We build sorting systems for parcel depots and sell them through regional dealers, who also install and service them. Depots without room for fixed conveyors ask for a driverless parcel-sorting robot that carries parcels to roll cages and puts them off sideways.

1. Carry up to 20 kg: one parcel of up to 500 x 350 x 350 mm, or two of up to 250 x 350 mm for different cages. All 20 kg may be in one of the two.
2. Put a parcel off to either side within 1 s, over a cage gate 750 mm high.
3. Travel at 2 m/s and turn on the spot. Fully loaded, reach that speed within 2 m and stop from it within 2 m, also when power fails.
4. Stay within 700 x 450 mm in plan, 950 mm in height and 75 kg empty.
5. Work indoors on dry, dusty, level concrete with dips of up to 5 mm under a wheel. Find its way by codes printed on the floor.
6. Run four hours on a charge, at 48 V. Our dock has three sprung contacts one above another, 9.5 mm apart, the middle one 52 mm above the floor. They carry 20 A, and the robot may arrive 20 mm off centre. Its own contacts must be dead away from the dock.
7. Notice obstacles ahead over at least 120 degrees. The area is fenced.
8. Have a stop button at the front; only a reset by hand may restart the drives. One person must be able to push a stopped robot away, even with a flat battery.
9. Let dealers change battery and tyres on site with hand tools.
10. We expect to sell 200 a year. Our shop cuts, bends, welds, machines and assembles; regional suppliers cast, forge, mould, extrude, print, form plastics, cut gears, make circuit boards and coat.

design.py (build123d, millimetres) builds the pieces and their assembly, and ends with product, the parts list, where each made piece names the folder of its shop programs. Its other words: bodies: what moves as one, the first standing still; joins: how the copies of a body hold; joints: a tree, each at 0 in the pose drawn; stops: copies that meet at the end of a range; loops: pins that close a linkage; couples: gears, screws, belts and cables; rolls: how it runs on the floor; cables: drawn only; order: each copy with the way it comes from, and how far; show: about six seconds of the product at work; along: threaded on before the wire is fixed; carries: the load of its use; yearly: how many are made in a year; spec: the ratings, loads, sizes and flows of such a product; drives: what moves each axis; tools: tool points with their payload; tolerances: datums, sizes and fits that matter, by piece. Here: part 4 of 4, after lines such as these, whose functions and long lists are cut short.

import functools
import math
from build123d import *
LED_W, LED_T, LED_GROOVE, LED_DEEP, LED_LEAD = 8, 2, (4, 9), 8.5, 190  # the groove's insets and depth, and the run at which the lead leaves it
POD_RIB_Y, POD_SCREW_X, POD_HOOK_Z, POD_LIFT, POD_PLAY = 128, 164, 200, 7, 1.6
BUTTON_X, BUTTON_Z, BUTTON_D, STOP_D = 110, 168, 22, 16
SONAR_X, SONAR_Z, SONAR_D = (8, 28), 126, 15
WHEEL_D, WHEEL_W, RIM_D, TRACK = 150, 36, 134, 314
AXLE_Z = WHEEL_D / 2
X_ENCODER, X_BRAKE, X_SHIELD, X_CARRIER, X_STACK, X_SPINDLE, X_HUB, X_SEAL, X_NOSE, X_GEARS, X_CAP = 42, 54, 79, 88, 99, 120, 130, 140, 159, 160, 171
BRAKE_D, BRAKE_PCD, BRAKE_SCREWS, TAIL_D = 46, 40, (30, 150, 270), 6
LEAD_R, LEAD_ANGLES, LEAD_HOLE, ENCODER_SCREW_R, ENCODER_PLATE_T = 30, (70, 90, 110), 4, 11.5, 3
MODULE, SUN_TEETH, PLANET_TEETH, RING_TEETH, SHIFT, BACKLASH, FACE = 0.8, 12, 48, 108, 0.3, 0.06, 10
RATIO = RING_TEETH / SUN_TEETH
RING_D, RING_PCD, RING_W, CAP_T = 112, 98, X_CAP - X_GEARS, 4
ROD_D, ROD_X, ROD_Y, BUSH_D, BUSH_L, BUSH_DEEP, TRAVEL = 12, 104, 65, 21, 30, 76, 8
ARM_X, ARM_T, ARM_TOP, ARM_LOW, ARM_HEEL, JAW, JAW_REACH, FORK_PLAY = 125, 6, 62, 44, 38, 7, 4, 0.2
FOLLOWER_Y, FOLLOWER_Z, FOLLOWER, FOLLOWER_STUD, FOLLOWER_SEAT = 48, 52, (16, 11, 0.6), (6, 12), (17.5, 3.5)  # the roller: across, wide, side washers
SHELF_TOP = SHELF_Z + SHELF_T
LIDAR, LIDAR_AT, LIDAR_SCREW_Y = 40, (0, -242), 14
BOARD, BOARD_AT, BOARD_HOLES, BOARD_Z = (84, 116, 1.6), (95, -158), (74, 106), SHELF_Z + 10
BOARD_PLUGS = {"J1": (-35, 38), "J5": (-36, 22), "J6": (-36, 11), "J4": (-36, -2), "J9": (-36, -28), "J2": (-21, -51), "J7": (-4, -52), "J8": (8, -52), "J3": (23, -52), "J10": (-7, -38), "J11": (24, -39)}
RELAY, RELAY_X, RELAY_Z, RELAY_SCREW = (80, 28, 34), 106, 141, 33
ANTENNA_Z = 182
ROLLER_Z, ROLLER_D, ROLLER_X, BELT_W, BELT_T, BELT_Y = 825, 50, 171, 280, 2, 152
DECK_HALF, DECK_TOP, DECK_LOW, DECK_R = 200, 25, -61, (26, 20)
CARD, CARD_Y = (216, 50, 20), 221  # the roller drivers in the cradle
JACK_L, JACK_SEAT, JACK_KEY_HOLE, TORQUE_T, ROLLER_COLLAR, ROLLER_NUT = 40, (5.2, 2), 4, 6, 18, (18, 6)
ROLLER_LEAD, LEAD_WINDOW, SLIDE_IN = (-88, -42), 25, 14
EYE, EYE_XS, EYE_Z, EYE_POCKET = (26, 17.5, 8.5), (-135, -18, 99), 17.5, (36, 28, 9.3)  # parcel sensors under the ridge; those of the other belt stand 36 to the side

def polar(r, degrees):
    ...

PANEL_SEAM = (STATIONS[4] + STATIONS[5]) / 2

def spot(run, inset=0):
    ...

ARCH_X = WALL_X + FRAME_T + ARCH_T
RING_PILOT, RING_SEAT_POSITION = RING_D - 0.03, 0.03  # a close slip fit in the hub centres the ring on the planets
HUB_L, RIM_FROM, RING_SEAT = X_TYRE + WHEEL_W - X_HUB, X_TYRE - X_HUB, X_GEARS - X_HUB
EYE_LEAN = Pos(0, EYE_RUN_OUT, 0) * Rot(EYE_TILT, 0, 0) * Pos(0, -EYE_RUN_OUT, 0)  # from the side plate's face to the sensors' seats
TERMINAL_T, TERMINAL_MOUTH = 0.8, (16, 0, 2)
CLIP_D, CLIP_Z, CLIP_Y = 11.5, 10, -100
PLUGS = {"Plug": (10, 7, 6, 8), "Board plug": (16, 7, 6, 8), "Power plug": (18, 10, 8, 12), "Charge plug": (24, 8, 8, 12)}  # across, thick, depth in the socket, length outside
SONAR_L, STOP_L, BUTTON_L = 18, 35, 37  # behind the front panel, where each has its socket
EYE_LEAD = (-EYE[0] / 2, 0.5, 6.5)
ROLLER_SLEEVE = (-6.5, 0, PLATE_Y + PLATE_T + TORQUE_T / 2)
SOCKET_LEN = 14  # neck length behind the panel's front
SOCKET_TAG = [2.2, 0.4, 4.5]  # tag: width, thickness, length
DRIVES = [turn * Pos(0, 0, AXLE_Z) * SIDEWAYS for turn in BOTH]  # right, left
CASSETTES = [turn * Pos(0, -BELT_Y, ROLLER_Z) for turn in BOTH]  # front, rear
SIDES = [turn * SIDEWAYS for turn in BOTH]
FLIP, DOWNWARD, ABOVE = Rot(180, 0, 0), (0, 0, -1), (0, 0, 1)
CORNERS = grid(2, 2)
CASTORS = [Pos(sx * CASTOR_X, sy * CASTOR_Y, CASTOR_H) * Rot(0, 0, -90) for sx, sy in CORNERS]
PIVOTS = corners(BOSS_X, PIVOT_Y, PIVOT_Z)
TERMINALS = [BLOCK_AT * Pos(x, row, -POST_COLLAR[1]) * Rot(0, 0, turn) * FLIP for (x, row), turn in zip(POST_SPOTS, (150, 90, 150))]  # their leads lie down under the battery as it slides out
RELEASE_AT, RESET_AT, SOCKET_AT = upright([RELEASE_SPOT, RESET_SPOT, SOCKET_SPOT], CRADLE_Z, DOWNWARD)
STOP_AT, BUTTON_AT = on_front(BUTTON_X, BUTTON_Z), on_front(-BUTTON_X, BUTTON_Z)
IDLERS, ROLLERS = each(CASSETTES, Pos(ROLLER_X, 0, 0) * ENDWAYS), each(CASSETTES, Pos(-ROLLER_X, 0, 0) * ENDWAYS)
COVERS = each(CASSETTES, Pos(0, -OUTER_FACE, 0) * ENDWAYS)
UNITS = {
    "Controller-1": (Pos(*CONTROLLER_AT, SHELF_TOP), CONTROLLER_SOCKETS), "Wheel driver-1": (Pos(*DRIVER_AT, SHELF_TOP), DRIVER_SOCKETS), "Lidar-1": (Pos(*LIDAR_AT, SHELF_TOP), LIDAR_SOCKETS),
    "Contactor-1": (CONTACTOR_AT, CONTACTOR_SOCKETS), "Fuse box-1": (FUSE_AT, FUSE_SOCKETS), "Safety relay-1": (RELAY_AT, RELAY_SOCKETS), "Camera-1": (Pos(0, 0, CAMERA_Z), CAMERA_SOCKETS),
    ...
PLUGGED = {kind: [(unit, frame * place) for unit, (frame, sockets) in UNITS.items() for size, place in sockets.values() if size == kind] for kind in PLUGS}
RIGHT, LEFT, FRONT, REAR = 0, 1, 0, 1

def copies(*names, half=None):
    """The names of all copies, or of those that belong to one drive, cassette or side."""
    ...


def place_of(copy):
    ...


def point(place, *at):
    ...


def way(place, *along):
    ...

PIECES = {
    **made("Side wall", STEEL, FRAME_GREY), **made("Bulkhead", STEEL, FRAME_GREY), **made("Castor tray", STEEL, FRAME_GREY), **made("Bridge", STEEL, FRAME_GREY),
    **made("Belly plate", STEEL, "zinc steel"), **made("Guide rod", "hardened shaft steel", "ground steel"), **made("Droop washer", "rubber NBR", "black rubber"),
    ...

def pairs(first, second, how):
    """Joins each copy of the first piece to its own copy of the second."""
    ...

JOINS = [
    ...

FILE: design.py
    *[join for first, second in (
        ("Belly nut", "Bulkhead"), ("Pivot bush", "Rocker boss"), ("Dowel", "Bridge"), ("Rotor hub", "Rotor shaft"), ("Brake key", "Rotor shaft"),
        ("Front bearing inner", "Rotor shaft"), ("Rear bearing inner", "Rotor shaft"), ("Shaft seal", "Spindle"), ("Planet pin", "Spindle"), ("Planet bearing outer", "Planet"),
        ("Wheel bearing outer", "Wheel hub"), ("Tray nut", "Electronics tray"), ("Board standoff", "Electronics tray"), ("Plate nut", "Side plate"), ("Bed nut", "Slider bed"),
        ("Idler head", "Idler tube"), ("Idler bearing outer", "Idler head"), ("Reserve nut", "Cradle"),
    ) for join in pairs(first, second, "press")],
    *[[nut, sheet, "press"] for name, sheet in (("Lip nut", "Castor tray-1"), ("Tray standoff", "Castor tray-2"), ("Bulkhead nut", "Bulkhead-2")) for nut in copies(name)],
    # The inserts are knurled and melted in with a hot tip
    *[join for first, second in (("Hood insert", "Hood rib"), ("Panel insert", "Panel rib"), ("Pod insert", "Pod rib"), ("Rail insert", "Battery rail")) for join in pairs(first, second, "press")],
    *[[insert, f"Panel rib-{1 + k // 2}", "press"] for k, insert in enumerate(copies("Door insert"))],
    *[join for first, second in (
        ("Stator", "Drive carrier"), ("Ball bush", "Drive carrier"), ("Magnet ring", "Rotor hub"), ("Tyre", "Wheel rim"), ("Droop washer", "Belly plate"), ("Hood rib", "Hood"), ("Slot liner", "Front panel"),
        ("Sonar", "Front panel"), ("Pod rib", "Side pod"), ("LED strip", "Light arch"), ("Antenna", "Side wall"), ("Button brace", "Front panel"), ("Harness clip", "Cradle"),
        ("Panel tongue", "Front panel"), ("Column trim", "Hood"), ("Warning label", "Guard"),
    ) for join in pairs(first, second, "glue")],
    *pairs("Cable tie", "Encoder plate", "tie"),
    *pairs("Wheel circlip", "Spindle", "snap"), *pairs("Planet circlip", "Planet pin", "snap"), *pairs("Pivot circlip", "Pivot pin", "snap"),  # spread with pliers and let into their grooves
]

BODIES, JOINTS, COUPLES, STOPS, LOOPS, MOTORS = {"frame": ["Bridge-1"]}, [], [], [], [], []


def joint(name, on, parts, place, kind="hinge", axis=None, **more):
    BODIES[name] = parts
    JOINTS.append({"name": name, "type": kind, "on": on, "moves": name, "at": point(place), "axis": axis or way(place), **more})


for half, side in ((RIGHT, "right"), (LEFT, "left")):
    carrier, wheel, rotor, centre, one = f"{side} suspension", f"{side} wheel", f"{side} rotor", DRIVES[half] * Pos(0, 0, TRACK / 2), half + 1
    joint(carrier, "frame", copies(
        "Drive carrier", "Ball bush", "Bush spacer", "Bump sleeve", "Cam follower", "Stator", "Windings", "Front bearing outer", "Rear bearing outer", "Wave washer", "End shield", "Tie screw", "Brake", "Encoder plate", "Brake screw", "Encoder",
        "Encoder screw", "Cable tie", "Spindle", "Shaft seal", "Planet pin", "Planet bearing inner", "Planet circlip", "Wheel bearing inner", "Bearing spacer", "Wheel circlip", half=half),
        DRIVES[half] * Pos(0, 0, ROD_X), "slide", [0, 0, 1], range=[-TRAVEL, TRAVEL])
    joint(wheel, carrier, copies("Wheel hub", "Wheel rim", "Rim screw", "Tyre", "Ring gear", "Wheel cap", "Ring screw", "Wheel bearing outer", half=half), centre, axis=[1, 0, 0])
    joint(rotor, carrier, copies("Rotor shaft", "Rotor hub", "Magnet ring", "Brake key", "Brake disc", "Encoder hub", "Hub screw", "Front bearing inner", "Rear bearing inner", half=half), centre, axis=[1, 0, 0])
    for k, (planet, bearing) in enumerate(zip(copies("Planet", half=half), copies("Planet bearing outer", half=half))):
        joint(f"{side} planet {k + 1}", carrier, [planet, bearing], place_of(planet), axis=[1, 0, 0])
        COUPLES.append({"follows": f"{side} planet {k + 1}", "drive": wheel, "ratio": RING_TEETH / PLANET_TEETH, "between": [planet, f"Ring gear-{one}"]})
        COUPLES.append({"follows": rotor, "drive": f"{side} planet {k + 1}", "ratio": -PLANET_TEETH / SUN_TEETH, "between": [f"Rotor shaft-{one}", planet]})
    STOPS += [{"joint": carrier, "at": TRAVEL, "between": [f"Bump sleeve-{2 * one}", "Bridge-1"]}, {"joint": carrier, "at": -TRAVEL, "between": [f"Drive carrier-{one}", f"Droop washer-{2 * one}"]}]
    MOTORS.append({"joint": wheel, "by": [f"Stator-{one}", f"Magnet ring-{one}"], "rated": round(0.75 * RATIO * 0.95, 1), "peak": round(2 * RATIO * 0.95), "speed": 1530, "brake": True})
for half, end in ((FRONT, "front"), (REAR, "rear")):
    one = half + 1
    joint(f"{end} belt", "frame", [f"Roller tube-{one}"], ROLLERS[half], axis=[0, 1, 0])
    joint(f"{end} idler", "frame", copies("Idler tube", "Idler head", "Idler bearing outer", half=half), IDLERS[half], axis=[0, 1, 0])
    COUPLES.append({"follows": f"{end} idler", "drive": f"{end} belt", "between": [f"Idler tube-{one}", f"Roller tube-{one}"], "belt": f"Belt-{one}"})
    MOTORS.append({"joint": f"{end} belt", "by": [f"Roller shaft-{one}", f"Roller tube-{one}"], "rated": 2.5, "peak": 5, "speed": 2280})
for k, (castor, (sx, sy)) in enumerate(zip(CASTORS, CORNERS), 1):
    parts = [f"{name}-{k}" for name in ("Rocker boss", "Rocker arm", "Castor pad", "Castor plate")] + copies("Pivot bush")[2 * k - 2:2 * k] + copies("Castor screw")[4 * k - 4:4 * k]
    joint(f"rocker {k}", "frame", parts, PIVOTS[k - 1], axis=[1, 0, 0])
    LOOPS.append({"between": [f"rocker {k}", f"{'right' if sx > 0 else 'left'} suspension"], "type": "slot", "at": [sx * ARM_X, sy * FOLLOWER_Y, FOLLOWER_Z], "axis": [1, 0, 0], "along": [0, 1, 0]})
    joint(f"castor {k}", f"rocker {k}", [f"Castor fork-{k}"], castor)
    joint(f"castor wheel {k}", f"castor {k}", [f"Castor wheel-{k}"], place_of(f"Castor wheel-{k}"), axis=[1, 0, 0])
joint("stop button", "frame", ["Stop head-1"], STOP_AT, "slide", range=[-4, 0])  # it latches when pressed and is twisted to let go
joint("power button", "frame", ["Button cap-1"], BUTTON_AT, "slide", range=[-3.3, 0])
joint("release button", "frame", ["Release cap-1"], RELEASE_AT, "slide", range=[-3.3, 0])  # its own spring returns it
joint("reset button", "frame", ["Reset cap-1"], RESET_AT, "slide", range=[-3.3, 0])


def put(names, along=(0, 0, 1), travel=40):
    """One step for each way: the copies come in along an axis of their own."""
    ways = {}
    for name in names:
        ways.setdefault(tuple(way(place_of(name), *along)), []).append(name)
    return [{"put": names, "from": list(direction), "travel": travel} for direction, names in ways.items()]


def bring(names, direction, travel):
    return [{"put": [names] if isinstance(names, str) else names, "from": list(direction), "travel": travel}]


def group(name, first, *steps):
    return [{"group": name, "steps": [{"put": [first]}, *(step for some in steps for step in some)]}]


def bearings(use, half, along, travel=40, pick=slice(None)):
    rings = zip(copies(f"{use} bearing inner", half=half), copies(f"{use} bearing outer", half=half))
    return [step for both in list(rings)[pick] for step in put(list(both), along, travel)]


def plugs(*units):
    return put([f"{kind}-{k + 1}" for kind, found in PLUGGED.items() for k, (holder, _) in enumerate(found) if holder in units], travel=10)


def drive_steps(half):
    of = functools.partial(copies, half=half)
    n, out, inward = half + 1, way(DRIVES[half]), way(DRIVES[half], 0, 0, -1)
    return [
        *group(f"rotor {n}", f"Rotor shaft-{n}", put(of("Rotor hub"), DOWNWARD, 80), put(of("Magnet ring"), DOWNWARD, 80), bearings("Front", half, ABOVE, 50), bearings("Rear", half, DOWNWARD, 60), put(of("Brake key"))),
        *group(f"wheel {n}", f"Wheel hub-{n}", bearings("Wheel", half, DOWNWARD, pick=slice(1)), put(of("Bearing spacer")), bearings("Wheel", half, ABOVE, pick=slice(1, 2))),
        *[step for k, planet in enumerate(of("Planet")) for step in group(planet.lower(), planet, bearings("Planet", half, ABOVE, pick=slice(k, k + 1)))],
        *group(f"drive {n}", f"Drive carrier-{n}", put(of("Ball bush")[::2], travel=85), put(of("Bush spacer"), travel=55), put(of("Ball bush")[1::2]), put(of("Stator", "Windings"), DOWNWARD, 50), put(of("Spindle")), put(of("Shaft seal")), put(of("Cam follower")),
               bring(f"@rotor {n}", inward, 100), put(of("Wave washer"), DOWNWARD, 60), put(of("End shield"), DOWNWARD, 60), put(of("Tie screw"), travel=60),
               bring(f"@wheel {n}", out, 50), put(of("Wheel circlip")), put(of("Planet pin")), *[bring(f"@{planet.lower()}", out, 25) for planet in of("Planet")], put(of("Planet circlip")),
               put(of("Ring gear")), put(of("Wheel cap")), put(of("Ring screw")),
               put(of("Brake", "Brake disc"), DOWNWARD, 50), put(of("Encoder plate"), DOWNWARD), put(of("Brake screw"), travel=50), put(of("Encoder", "Encoder hub"), DOWNWARD), put(of("Encoder screw", "Hub screw")),
               [{"put": of("Cable tie"), "in_place": "tied"}]),
    ]


def cassette_steps(half):
    of = functools.partial(copies, half=half)
    n, outer, inner = half + 1, way(CASSETTES[half], 0, -1, 0), way(CASSETTES[half], 0, 1, 0)
    plates, nuts, blocks, block_screws, heads = map(of, ("Side plate", "Plate nut", "Tension block", "Tension screw", "Idler head"))
    return [
        *[step for k, head in enumerate(heads) for step in group(head.lower(), head, bearings("Idler", half, DOWNWARD, pick=slice(k, k + 1)))],
        *group(f"idler {n}", f"Idler tube-{n}", bring(f"@{heads[0].lower()}", outer, 40), bring(f"Idler shaft-{n}", inner, 330), bring(f"@{heads[1].lower()}", inner, 50)),
        *group(f"bed {n}", f"Slider bed-{n}", put(of("Bed nut"), travel=10)),
        *group(f"outer plate {n}", plates[0], put(nuts[:2]), put(of("Lead grommet"), travel=12), put(blocks[:1]), put(block_screws[:2]), put(of("Torque plate")), put(of("Torque screw")),
               put(of("Parcel sensor")), put(of("Sensor washer")), put(of("Sensor screw"))),
        *group(f"cassette {n}", plates[1], put(nuts[2:]), put(blocks[1:]), put(block_screws[2:]), bring(f"@bed {n}", outer, 40), put(of("Bed screw")[2:]),
               bring(of("Roller shaft", "Roller tube"), outer, 40), bring(f"@idler {n}", outer, 40),
               bring(of("Belt"), outer, 320),  # it goes on slack, with the idler at the slot's inner end, and is tensioned last
               bring(of("Cross bar"), outer, 300), put(of("Bar screw")[4:]),
               bring(f"@outer plate {n}", outer, 40), put(of("Bed screw")[:2] + of("Bar screw")[:4]), put(of("Roller nut")), put(of("Jacking screw"), travel=70),
               bring(of("Guard"), DOWNWARD, 60), put(of("Guard screw")[1::2]), put(of("Warning label"), travel=20)),
    ]


def rocker_steps(k):
    """The rocker goes in from the end, tipped about its fork, and is swung up to its pin."""
    (sx, sy), (along, down) = CORNERS[k - 1], polar(14, -ROCKER_TIP)
    return [
        *group(f"rocker {k}", f"Rocker boss-{k}", bring(f"Rocker arm-{k}", (0, -sy, 0), 30), bring(f"Castor pad-{k}", ABOVE, 20), put(copies("Pivot bush")[2 * k - 2:2 * k], travel=20)),
        {"put": [f"@rocker {k}"], "turn": {"at": [0, sy * FOLLOWER_Y, FOLLOWER_Z], "axis": [1, 0, 0], "angle": -sy * ROCKER_TIP}, "path": [[0, round(sy * along, 2), round(down, 2)], [0, sy * 80, 0], [0, 0, -80]]},
        *bring(f"Pivot pin-{k}", (sx, 0, 0), 80), *put(copies("Pivot circlip")[2 * k - 2:2 * k], travel=10),
    ]


def rib_steps(part, half, *kinds):
    """Two ribs, each with its half of every list of inserts."""
    return [step for k, copy in enumerate(copies(part, half=half))
            for step in group(copy.lower(), copy, *[put(inserts[k * len(inserts) // 2:(k + 1) * len(inserts) // 2], travel=15) for inserts in kinds])]


def hood_steps(name, half):
    """A half of the hood with its two ribs."""
    ribs_in = [bring(f"@{copy.lower()}", (math.copysign(1, place_of(copy).position.X), 0, 0), 30) for copy in copies("Hood rib", half=half)]
    return rib_steps("Hood rib", half, copies("Hood insert", half=half)) + group(name, f"Hood-{half + 1}", *ribs_in, put(copies("Column trim", half=half), FORE))


BACK, FORE, ROCKER_TIP = (0, 1, 0), (0, -1, 0), 12
SEAM_Y, SEAM_Z = spot(PANEL_SEAM)
ORDER = [
    {"put": ["Side wall-1"]},
    *[step for sheet, nuts in (("Bulkhead-1", [put(copies("Belly nut", half=0), travel=10)]), ("Bulkhead-2", [put(copies("Belly nut", half=1) + copies("Bulkhead nut"), travel=10)]),
                               ("Castor tray-1", [put(copies("Lip nut"), travel=10)]), ("Castor tray-2", [put(copies("Tray standoff"), DOWNWARD)]))
      for step in group(sheet.lower(), sheet, *nuts) + bring(f"@{sheet.lower()}", (-1, 0, 0), 30)],
    *[{"put": [rib], "path": [[0, 0, -3.5], [0, 30 * sy, 0], [0, 0, -60]]} for rib, (_, sy) in zip(copies("Pivot rib"), CORNERS)],
    *bring("Side wall-2", (-1, 0, 0), 30), *bring("Battery guide-1", (-1, 0, 0), 30), *bring("Battery guide-2", (1, 0, 0), 30), *bring("Bridge-1", ABOVE, 70), *put(copies("Dowel")), *put(copies("Grommet")[:4], travel=12),
    *drive_steps(RIGHT), *drive_steps(LEFT),
    *group("camera", "Camera bracket-1", put(copies("Camera")), put(copies("Camera screw"), travel=15), plugs("Camera-1")),
    *group("running gear", "Belly plate-1", bring("@camera", ABOVE, 40), put(copies("Bracket screw"), travel=15), put(copies("Guide rod")), put(copies("Rod screw")[:4]), put(copies("Droop washer"), travel=210),
           bring("@drive 1", ABOVE, 240), bring("@drive 2", ABOVE, 240), put(copies("Bump sleeve"), travel=120)),
    *bring("@running gear", DOWNWARD, 240), *put(copies("Belly screw")), *put(copies("Rod screw")[4:]),
    *[step for n in (1, 2) for step in group(f"rim {n}", f"Wheel rim-{n}", put([f"Tyre-{n}"], travel=50)) + bring(f"@rim {n}", way(DRIVES[n - 1]), 50)], *put(copies("Rim screw"), travel=55),
    *put(copies("Battery rail")), *put(copies("Rail insert"), travel=15), *put(copies("Mount screw"), travel=60),
    *[step for k in range(1, 5) for step in rocker_steps(k)],
    *[step for k in range(1, 5) for step in bring([f"Castor {part}-{k}" for part in ("plate", "fork", "wheel")], DOWNWARD, 80)], *put(copies("Castor screw"), travel=60),
    *group("charging block", "Charging block-1", put(copies("Charging strip")), put(copies("Strip screw")), put(copies("Contact post"), DOWNWARD), put(copies("Ring terminal")),
           put(copies("Terminal washer")), put(copies("Terminal screw"))),
    *bring("@charging block", BACK, 40), *put(copies("Block screw")),
    *group("electronics", "Electronics tray-1", put(copies("Board standoff"), DOWNWARD), put(copies("Tray nut"), travel=10), put(copies("Controller", "Wheel driver", "Lidar", "Power board")),
           put(copies("Unit screw", "Lidar screw", "Board screw")), plugs("Controller-1", "Wheel driver-1", "Lidar-1")),
    *put(copies("Fuse box", "Contactor", "Safety relay")), *put(copies("Switchgear screw"), travel=45),
    *bring("@electronics", FORE, 180), *put(copies("Tray screw"), travel=20), *plugs("Fuse box-1", "Contactor-1", "Safety relay-1"), *put(copies("Antenna")),
    *group("column", "Column-1", put(copies("Column foot"), DOWNWARD), put(copies("Column head"))),
    *bring("@column", ABOVE, 60), *[{"put": [copy], "path": [[0, 0, 70], [place_of(copy).position.X, 0, 0]]} for copy in copies("Column washer", "Column screw")],
    *group("cradle", "Cradle-1", put(copies("Grommet")[4:], travel=12), put(copies("Roller driver", "Harness clip")), put(copies("Driver washer")), put(copies("Driver lock washer")),
           put(copies("Driver screw")), plugs("Roller driver-1", "Roller driver-2"), put(copies("Release body", "Release cap"), travel=50), put(copies("Reset body", "Reset cap"), travel=50),
           put(copies("Socket body", "Socket pins")), put(copies("Release nut", "Reset nut", "Socket nut"), DOWNWARD),
           put(copies("Reserve nut"), travel=10), put(copies("Reserve pack")), put(copies("Reserve screw"), travel=45)),
    *bring("@cradle", ABOVE, 40), *put(copies("Head washer")), *put(copies("Head lock washer")), *put(copies("Head screw")),
    *cassette_steps(FRONT), *cassette_steps(REAR),
    *bring("@cassette 1", ABOVE, 40), *bring("Divider-1", BACK, 30), *put(copies("Divider screw")),
    {"put": ["@cassette 2"], "path": [[0, SLIDE_IN, 0], [0, 0, 100]]}, *put(copies("Cradle screw")),
    *put(copies("Bottom cover"), DOWNWARD), *put(copies("Guard screw")[::2]), *put(copies("End cover")), *put(copies("Cover screw")),
    *hood_steps("rear hood", 0), *hood_steps("front hood", 1),
    *rib_steps("Panel rib", 0, copies("Panel insert", half=0), copies("Door insert")), *rib_steps("Panel rib", 1, copies("Panel insert", half=1)),
    *bring("@rear hood", BACK, 280), *bring("@front hood", FORE, 280), *[step for k, end in enumerate((BACK, BACK, FORE, FORE), 1) for step in bring(f"@panel rib-{k}", end, 80)],
    *[step for n in (1, 2) for step in group(f"light {n}", f"Light arch-{n}", put([f"LED strip-{n}"])) + bring(f"@light {n}", way(SIDES[n - 1]), 40)],
    *put(copies("Arch washer")), *put(copies("Arch screw")),
    *[step for half, out in ((RIGHT, 1), (LEFT, -1)) for step in (
        *group(f"pod {half + 1}", f"Side pod-{half + 1}", bring(copies("Pod rib", half=half), (-out, 0, 0), 30), put(copies("Pod insert", half=half), travel=12)),
        {"put": [f"@pod {half + 1}"], "path": [[0, 0, POD_LIFT], [60 * out, 0, 0]]})],
    *put(copies("Pod screw"), travel=60),
    *group("front panel", "Front panel-1", put(copies("Slot liner", "Button brace"), DOWNWARD), bring(copies("Panel tongue"), BACK, 40), put(copies("Sonar")), put(copies("Stop body", "Stop head")), put(copies("Stop nut"), DOWNWARD),
           put(copies("Stop contacts"), DOWNWARD), put(copies("Button body", "Button cap"), travel=50), put(copies("Button nut"), DOWNWARD),
           plugs("Stop contacts-1", "Button body-1", "Sonar-1", "Sonar-2")),  # plugged in while the panel lies in front of the robot
    {"put": ["@front panel"], "turn": {"at": [0, -SEAM_Y, SEAM_Z], "axis": [1, 0, 0], "angle": -8}, "path": [[0, -2.7, -10], [0, -80, 0]]}, *put(copies("Panel screw")),
    *group("battery", "Battery box-1", put(copies("Battery"), travel=90), put(copies("Battery screw"))),
    *bring("@battery", BACK, 220), *put(copies("Thumb screw"), travel=15), *plugs("Battery-1"), *bring("Rear panel-1", BACK, 80), *put(copies("Door screw")),
]


def cable(d, finish, start, corners, end, rides=("frame", 0)):
    """A cable from one end to the other, bent round each corner to four diameters where there is room; rides: the body that it starts on, and for how many corners."""
    route = [Vector(*p) for p in (start, *corners, end)]
    runs = [b - a for a, b in zip(route, route[1:])]
    ways = [run.normalized() for run in runs]
    needs = [0, *(math.tan(math.radians(a.get_angle(b)) / 2) for a, b in zip(ways, ways[1:])), 0]
    through = [(route[0], ways[0])]
    for k, corner in enumerate(route[1:-1], 1):
        r = min(4 * d, *((runs[j].length - 1) / (needs[j] + needs[j + 1]) for j in (k - 1, k)))
        through += [(corner - ways[k - 1] * r * needs[k], ways[k - 1]), (corner + ways[k] * r * needs[k], ways[k])]
    through.append((route[-1], ways[-1]))
    return {"d": d, "finish": f"{finish} rubber", "through": [[rides[0] if k <= 2 * rides[1] else "frame", [round(v, 2) for v in at], [round(v, 3) for v in along]] for k, (at, along) in enumerate(through)]}


def tail(holder, socket):
    """Where the cable leaves the plug in that socket."""
    frame, sockets = UNITS[holder]
    kind, place = sockets[socket]
    return point(frame * place, 0, 0, PLUGS[kind][3])


def header(name):
    x, y = BOARD_PLUGS[name]
    return [BOARD_AT[0] + x, BOARD_AT[1] + y, BOARD_Z + BOARD[2] + 8]


def over(end, z):
    return [end[0], end[1], z]


def ahead(end, y):
    return [end[0], y, end[2]]


def arch(d, finish, start, end, z):
    return cable(d, finish, start, [over(start, z), over(end, z)], end)


def down_to(d, finish, start, corners, end, z, rides=("frame", 0)):
    return cable(d, finish, start, [*corners, over(end, z)], end, rides)


controller, driver, contactor, fuse, relay, battery, front_card, rear_card = (functools.partial(tail, name) for name in (
    "Controller-1", "Wheel driver-1", "Contactor-1", "Fuse box-1", "Safety relay-1", "Battery-1", "Roller driver-1", "Roller driver-2"))


def drive_cables(half):
    """Motor, encoder and brake leads are tied to the mast, rise from it in a slack bow and pass the bulkhead's grommet on their side."""
    s, side = (1, "right") if half == RIGHT else (-1, "left")
    motor, encoder, brake = [s * (X_SHIELD - 4), 0, AXLE_Z + LEAD_R + 1], [s * (X_ENCODER + 5), 0, AXLE_Z + 22], [s * (X_SHIELD - 15), 0, AXLE_Z + BRAKE_D / 2 + 5]
    rides, mast = (f"{side} suspension", 2), X_BRAKE - ENCODER_PLATE_T / 2
    return [
        down_to(6, "orange", motor, [over(motor, 119), [s * (mast + 4.5), 0, 132], [s * (mast + 4.5), 0, 162], [s * 74, 26, 196], [s * 66, -30, 196], [s * 54, -112, 193]], driver(f"motor_{side}"), 172, rides),
        down_to(4, "green", encoder, [over(encoder, 112), [s * (mast - 3.8), -2, 130], [s * (mast - 3.8), -2, 164], [s * 43, 18, 188], [s * 43, -20, 198], [s * 43, -125, 192]], driver(f"encoder_{side}"), 172, rides),
        down_to(3, "red", brake, [over(brake, 111), [s * (mast + 3), 4.7, 124], [s * (mast + 3), 4.7, 160], [s * 53, 26, 182], [s * 51, -16, 190], [s * 49, -108, 187], *([[s * 49, -122, 160]] if half == LEFT else [])],
                header("J6" if half == RIGHT else "J5"), 155, rides),
    ]


def deck_cables(half):
    """The leads of motor roller and parcel sensors run under the end cover to the grommet, and over their driver to its sockets. Points are given on the outer side plate."""
    card, (x, z), out = (front_card, rear_card)[half], ROLLER_LEAD, TORQUE_T / 2
    leads = [(5, "roller", [(-ROLLER_X + ROLLER_SLEEVE[0], 0, out), (-193.5, 0, out), (-193.5, -39, out), (-152, -22, 5), (-124, -27, 11), (x - 3, z - 3, 11), (x - 3, z - 3, -30)])]
    for k, (eye, corners) in enumerate(zip(EYE_XS, (
            [(-158, 18, 8), (-158, -6, 10), (-110, -14, 12), (x - 2, z + 4, 12), (x - 2, z + 4, -30)],
            [(-52, 18, 8), (-70, -20, 12), (x + 3, z + 3, 12), (x + 3, z + 3, -30)],
            [(66, 18, 8), (40, -6, 8), (-40, -30, 12), (x + 4, z - 3, 12), (x + 4, z - 3, -30)])), 1):
        leads.append((3, f"eye_{k}", [point(EYE_LEAN * Pos(eye, EYE_Z), *EYE_LEAD), *corners]))
    found = []
    for d, socket, route in leads:
        start, *corners = (point(COVERS[half], *p) for p in route)
        turn = ahead(card(socket), math.copysign(CARD_Y - 60, start[1]))
        found.append(cable(d, "black", start, [*corners, over(turn, corners[-1][2]), turn], card(socket)))
    return found


def charging_cable(terminal, pole, finish, lead):
    x, y, z = battery("charge")
    end = [x + pole, y, z]
    return cable(4, finish, point(terminal, *TERMINAL_MOUTH), [point(terminal, TERMINAL_MOUTH[0] + lead, *TERMINAL_MOUTH[1:]), [end[0], 253, 108], ahead(end, 253)], end)


def panel_loop(holder, aside, loop, onward=(), lead=14):
    """Start and corners of a lead from the front panel: straight out of its plug, round a loop of (x, z) points behind the panel, and onward."""
    frame, sockets = UNITS[holder]
    start, turn = (point(frame * sockets["lead"][1], aside, 0, PLUGS["Plug"][3] + run) for run in (0, lead))
    return start, [turn, *([x, turn[1], z] for x, z in loop), *onward]


def light_cable(s, name):
    x, (y, z), (inner_y, inner_z) = s * (ARCH_X - LED_DEEP / 2), spot(LED_LEAD, LED_GROOVE[1]), spot(LED_LEAD, 70)
    return down_to(3, "white", [x, -y, z], [[x, -inner_y, inner_z], [s * 135, -y - 15, inner_z]], header(name), 205 if s > 0 else 200)


# Rails: 48 V from the battery (54.8 V full, 25 A fuse) to the contactor, and through a 5 A branch and the blue button to the power board,
# which makes 24 V 1.67 A for electronics and lights (1.25 A are drawn), 24 V 1.67 A for relay, contactor and brakes (0.8 A), and 5 V 2 A (0.4 A).
# Switched 48 V from the contactor: wheel driver (2 x 7.2 A, 2 x 20 A peak in the phases, 25 A for a second from the battery; 4 mm2) and, up the column,
# both roller drivers (2 x 2.5 A, 2 x 5 A peak; 2.5 mm2). The wheel driver's chopper holds this rail under 57 V. Charging: 20 A from the strips to the battery's own port (2.5 mm2).
# Wheel motors and encoders: their channel of the wheel driver, by the orange and green cables. Motor rollers with their Hall sensors, and parcel sensors: their roller driver,
# which makes 24 V 0.2 A for its three parcel sensors (0.06 A).
# Board outputs at 24 V: contactor coil (J4), brakes (J5, J6; 0.29 A each), LED strips (J7, J8, each with a data line of its own).
# Stop: two of the red button's NC contacts are the channels of the safety relay. The relay cuts the supply of contactor coil and brakes (J3) and both torque-off inputs of the wheel driver,
# whose logic and encoders stay alive on 24 V by the same cable. It closes again only by hand: the reset button under the deck (J10) sends 24 V through the contactor's mirror contact (J4) to its reset input (J3).
# Brake release (J10): only while it is held, the button under the deck takes the 24 V off the safety relay and sends it to both brakes, through the red button's third NC contact (J11).
# With a dead battery or board, the reserve pack's own lead is plugged into the socket beside it; any other 24 V 1 A supply serves too.
# The leads of red button, blue button and sonar pair have plugs at the front panel, and loops that let it be laid on the floor in front of the robot.
# The controller takes 24 V and 5 V from J9, by ten cores and a ten-pole plug, and sets the board's outputs; it feeds camera, lidar and sonar pair, and talks CAN to the drivers and the battery, which keeps the strips dead until docked.
CABLES = [
    cable(8, "red", battery("main"), [ahead(battery("main"), 268), [battery("main")[0], 268, 205], [battery("main")[0], 210, 205], [-54, 130, 205], [-54, -172, 205], ahead(fuse("battery"), -172)], fuse("battery")),
    cable(8, "red", fuse("contactor"), [ahead(fuse("contactor"), -222), ahead(contactor("supply"), -222)], contactor("supply")),
    down_to(5, "red", fuse("board"), [ahead(fuse("board"), -160), [-100, -185, 184], [30, -185, 182], [44, -150, 135]], header("J1"), 128),
    down_to(7, "red", contactor("wheels"), [ahead(contactor("wheels"), driver("supply")[1])], driver("supply"), contactor("wheels")[2]),
    cable(7, "red", contactor("deck"), [ahead(contactor("deck"), -170), [4, -170, 200], [4, 4, 200], [4, 4, 690], [-5, 9, 716], [-5, 9, 750], [-2.2, -50, 750], [-2.2, CLIP_Y + 24, 743], [-2.2, CLIP_Y - 20, 743], ahead(front_card("supply"), -160)], front_card("supply")),
    down_to(4, "white", contactor("coil"), [ahead(contactor("coil"), header("J4")[1]), [108, header("J4")[1], 186], [108, header("J4")[1], 154]], header("J4"), 150),
    arch(6, "grey", header("J9"), controller("board"), 156),
    arch(4, "violet", controller("can"), driver("can_in"), 148),
    cable(4, "violet", driver("can_out"), [[0, -152, 190], [-6, -100, 190], [-10, -6, 190], [-6, -6, 690], [7, 2, 716], [7, 2, 748], [5, -50, 748], [3.5, CLIP_Y + 24, 743], [3.5, CLIP_Y - 20, 743], ahead(front_card("can"), -160)], front_card("can")),
    down_to(4, "violet", battery("bms"), [ahead(battery("bms"), 251), [battery("bms")[0], 251, 207], [-42, 120, 207], [-42, -108, 207], [-46, -128, 222]], controller("bms"), 222),
    down_to(5, "blue", tail("Camera-1", "data"), [[0, 0, 176], [-3, -30, 196], [-7, -50, 208], [-7, -132, 208], [-30, -158, 218]], controller("camera"), 218),
    cable(7, "red", front_card("supply_on"), [ahead(front_card("supply_on"), -40), [30, 10, 743], [10, 70, 743]], rear_card("supply")),
    cable(4, "violet", front_card("can_on"), [ahead(front_card("can_on"), -130), [70, -60, 753], [60, 70, 753], [-14, 120, 753], ahead(rear_card("can"), 150)], rear_card("can")),
    cable(4, "yellow", *panel_loop("Stop contacts-1", 2.5, [(112.5, 244), (0, 244), (0, 212), (102, 212)], [[102, -198, 212], [102, -198, RELAY_Z], ahead(relay("button"), -165)]), relay("button")),
    down_to(3, "yellow", *panel_loop("Stop contacts-1", -2.5, [(107.5, 239), (6, 239), (6, 218), (110, 218)], [[110, -199, 218], [110, -199, 138]]), header("J11"), 120),
    down_to(4, "yellow", relay("board"), [ahead(relay("board"), -170)], header("J3"), RELAY_Z),
    down_to(4, "yellow", relay("driver"), [ahead(relay("driver"), driver("safety")[1]), [60, driver("safety")[1], 146]], driver("safety"), 146),
    down_to(5, "grey", point(RELEASE_AT, 0, 0, -BUTTON_L), [point(RELEASE_AT, 0, 0, -55), [-60, 125, 785], [-10, 60, 754], [5, 11, 754], [5, 11, 716], [13, 10, 690], [13, 10, 208], [10, -70, 208], [10, -135, 208], [60, -180, 212]], header("J10"), 200),
    arch(3, "grey", point(SOCKET_AT, 0, 0, -SOCKET_LEN - SOCKET_TAG[2]), point(RELEASE_AT, 5, 0, -BUTTON_L), 780),
    arch(3, "grey", point(RESET_AT, -5, 0, -BUTTON_L), point(RELEASE_AT, -5, 0, -BUTTON_L), 780),
    down_to(4, "blue", *panel_loop("Button body-1", 0, [(-BUTTON_X, 244), (-20, 244), (-20, 186)]), header("J2"), 186),
    light_cable(1, "J8"), light_cable(-1, "J7"),
    down_to(4, "black", tail("Lidar-1", "data"), [[-110, LIDAR_AT[1], SHELF_TOP + 7], [-110, LIDAR_AT[1], 148]], controller("lidar"), 148),
    *[down_to(3, "black", *panel_loop(f"Sonar-{k}", 0, [(x, top), (left, top), (left, 148)]), controller(f"sonar_{k}"), 148) for k, x, top, left in zip((1, 2), SONAR_X, (234, 242), (-72, -90))],
    *[down_to(3, "black", [s * 161, -40, ANTENNA_Z], [[s * 161, controller(name)[1], ANTENNA_Z]], controller(name), z) for s, name, z in ((1, "aerial_right", 192), (-1, "aerial_left", 168))],
    *map(charging_cable, TERMINALS, (-7, 7, 0), ("red", "white", "black"), (10, 14, 14)),
    *drive_cables(RIGHT), *drive_cables(LEFT), *deck_cables(FRONT), *deck_cables(REAR),
]

product = {
    "name": "Twin cross-belt sorting robot",
    "yearly": 200,
    "pieces": PIECES,
    "bodies": BODIES,
    "joins": JOINS,
    "joints": JOINTS,
    "stops": STOPS,
    "couples": COUPLES,
    "loops": LOOPS,
    "drives": MOTORS,
    "rolls": {"along": [0, -1, 0], "wheels": [["right wheel", "Tyre-1"], ["left wheel", "Tyre-2"], *([f"castor wheel {k}", f"Castor wheel-{k}"] for k in range(1, 5))]},
    "tools": [{"on": "Slider bed-1", "at": [0, 0, ROLLER_Z + ROLLER_D / 2 + BELT_T], "payload_kg": 20}],
    "carries": [{"on": copies("Slider bed"), "newtons": 200}],
    "tolerances": {
        "Wheel hub": {"features": [{"at": [RING_D / 2, 0, RING_SEAT + RING_W / 2], "size": "H7", "position": RING_SEAT_POSITION}]},
        "Ring gear": {"features": [{"at": [RING_PILOT / 2, 0, RING_W / 2], "size": "h7"}]},
    },
    "cables": CABLES,
    "order": ORDER,
    "show": [
        {"move": {"power button": -3}, "seconds": 0.2},
        {"move": {"power button": 0}, "seconds": 0.2},
        {"light": True, "seconds": 0.3},
        {"move": {"roll": 600}, "seconds": 1.7},
        {"move": {"front belt": 1080, "rear belt": 1080}, "seconds": 1.2, "steady": True},
        {"move": {"roll": 0}, "seconds": 1.5},
        {"move": {"front belt": 0, "rear belt": 2160}, "seconds": 1.2, "steady": True},
    ],
    "spec": {"size": [2 * DECK_HALF, 630, 858], "grams": 60000, "volts": 48, "run_hours": 4},
}
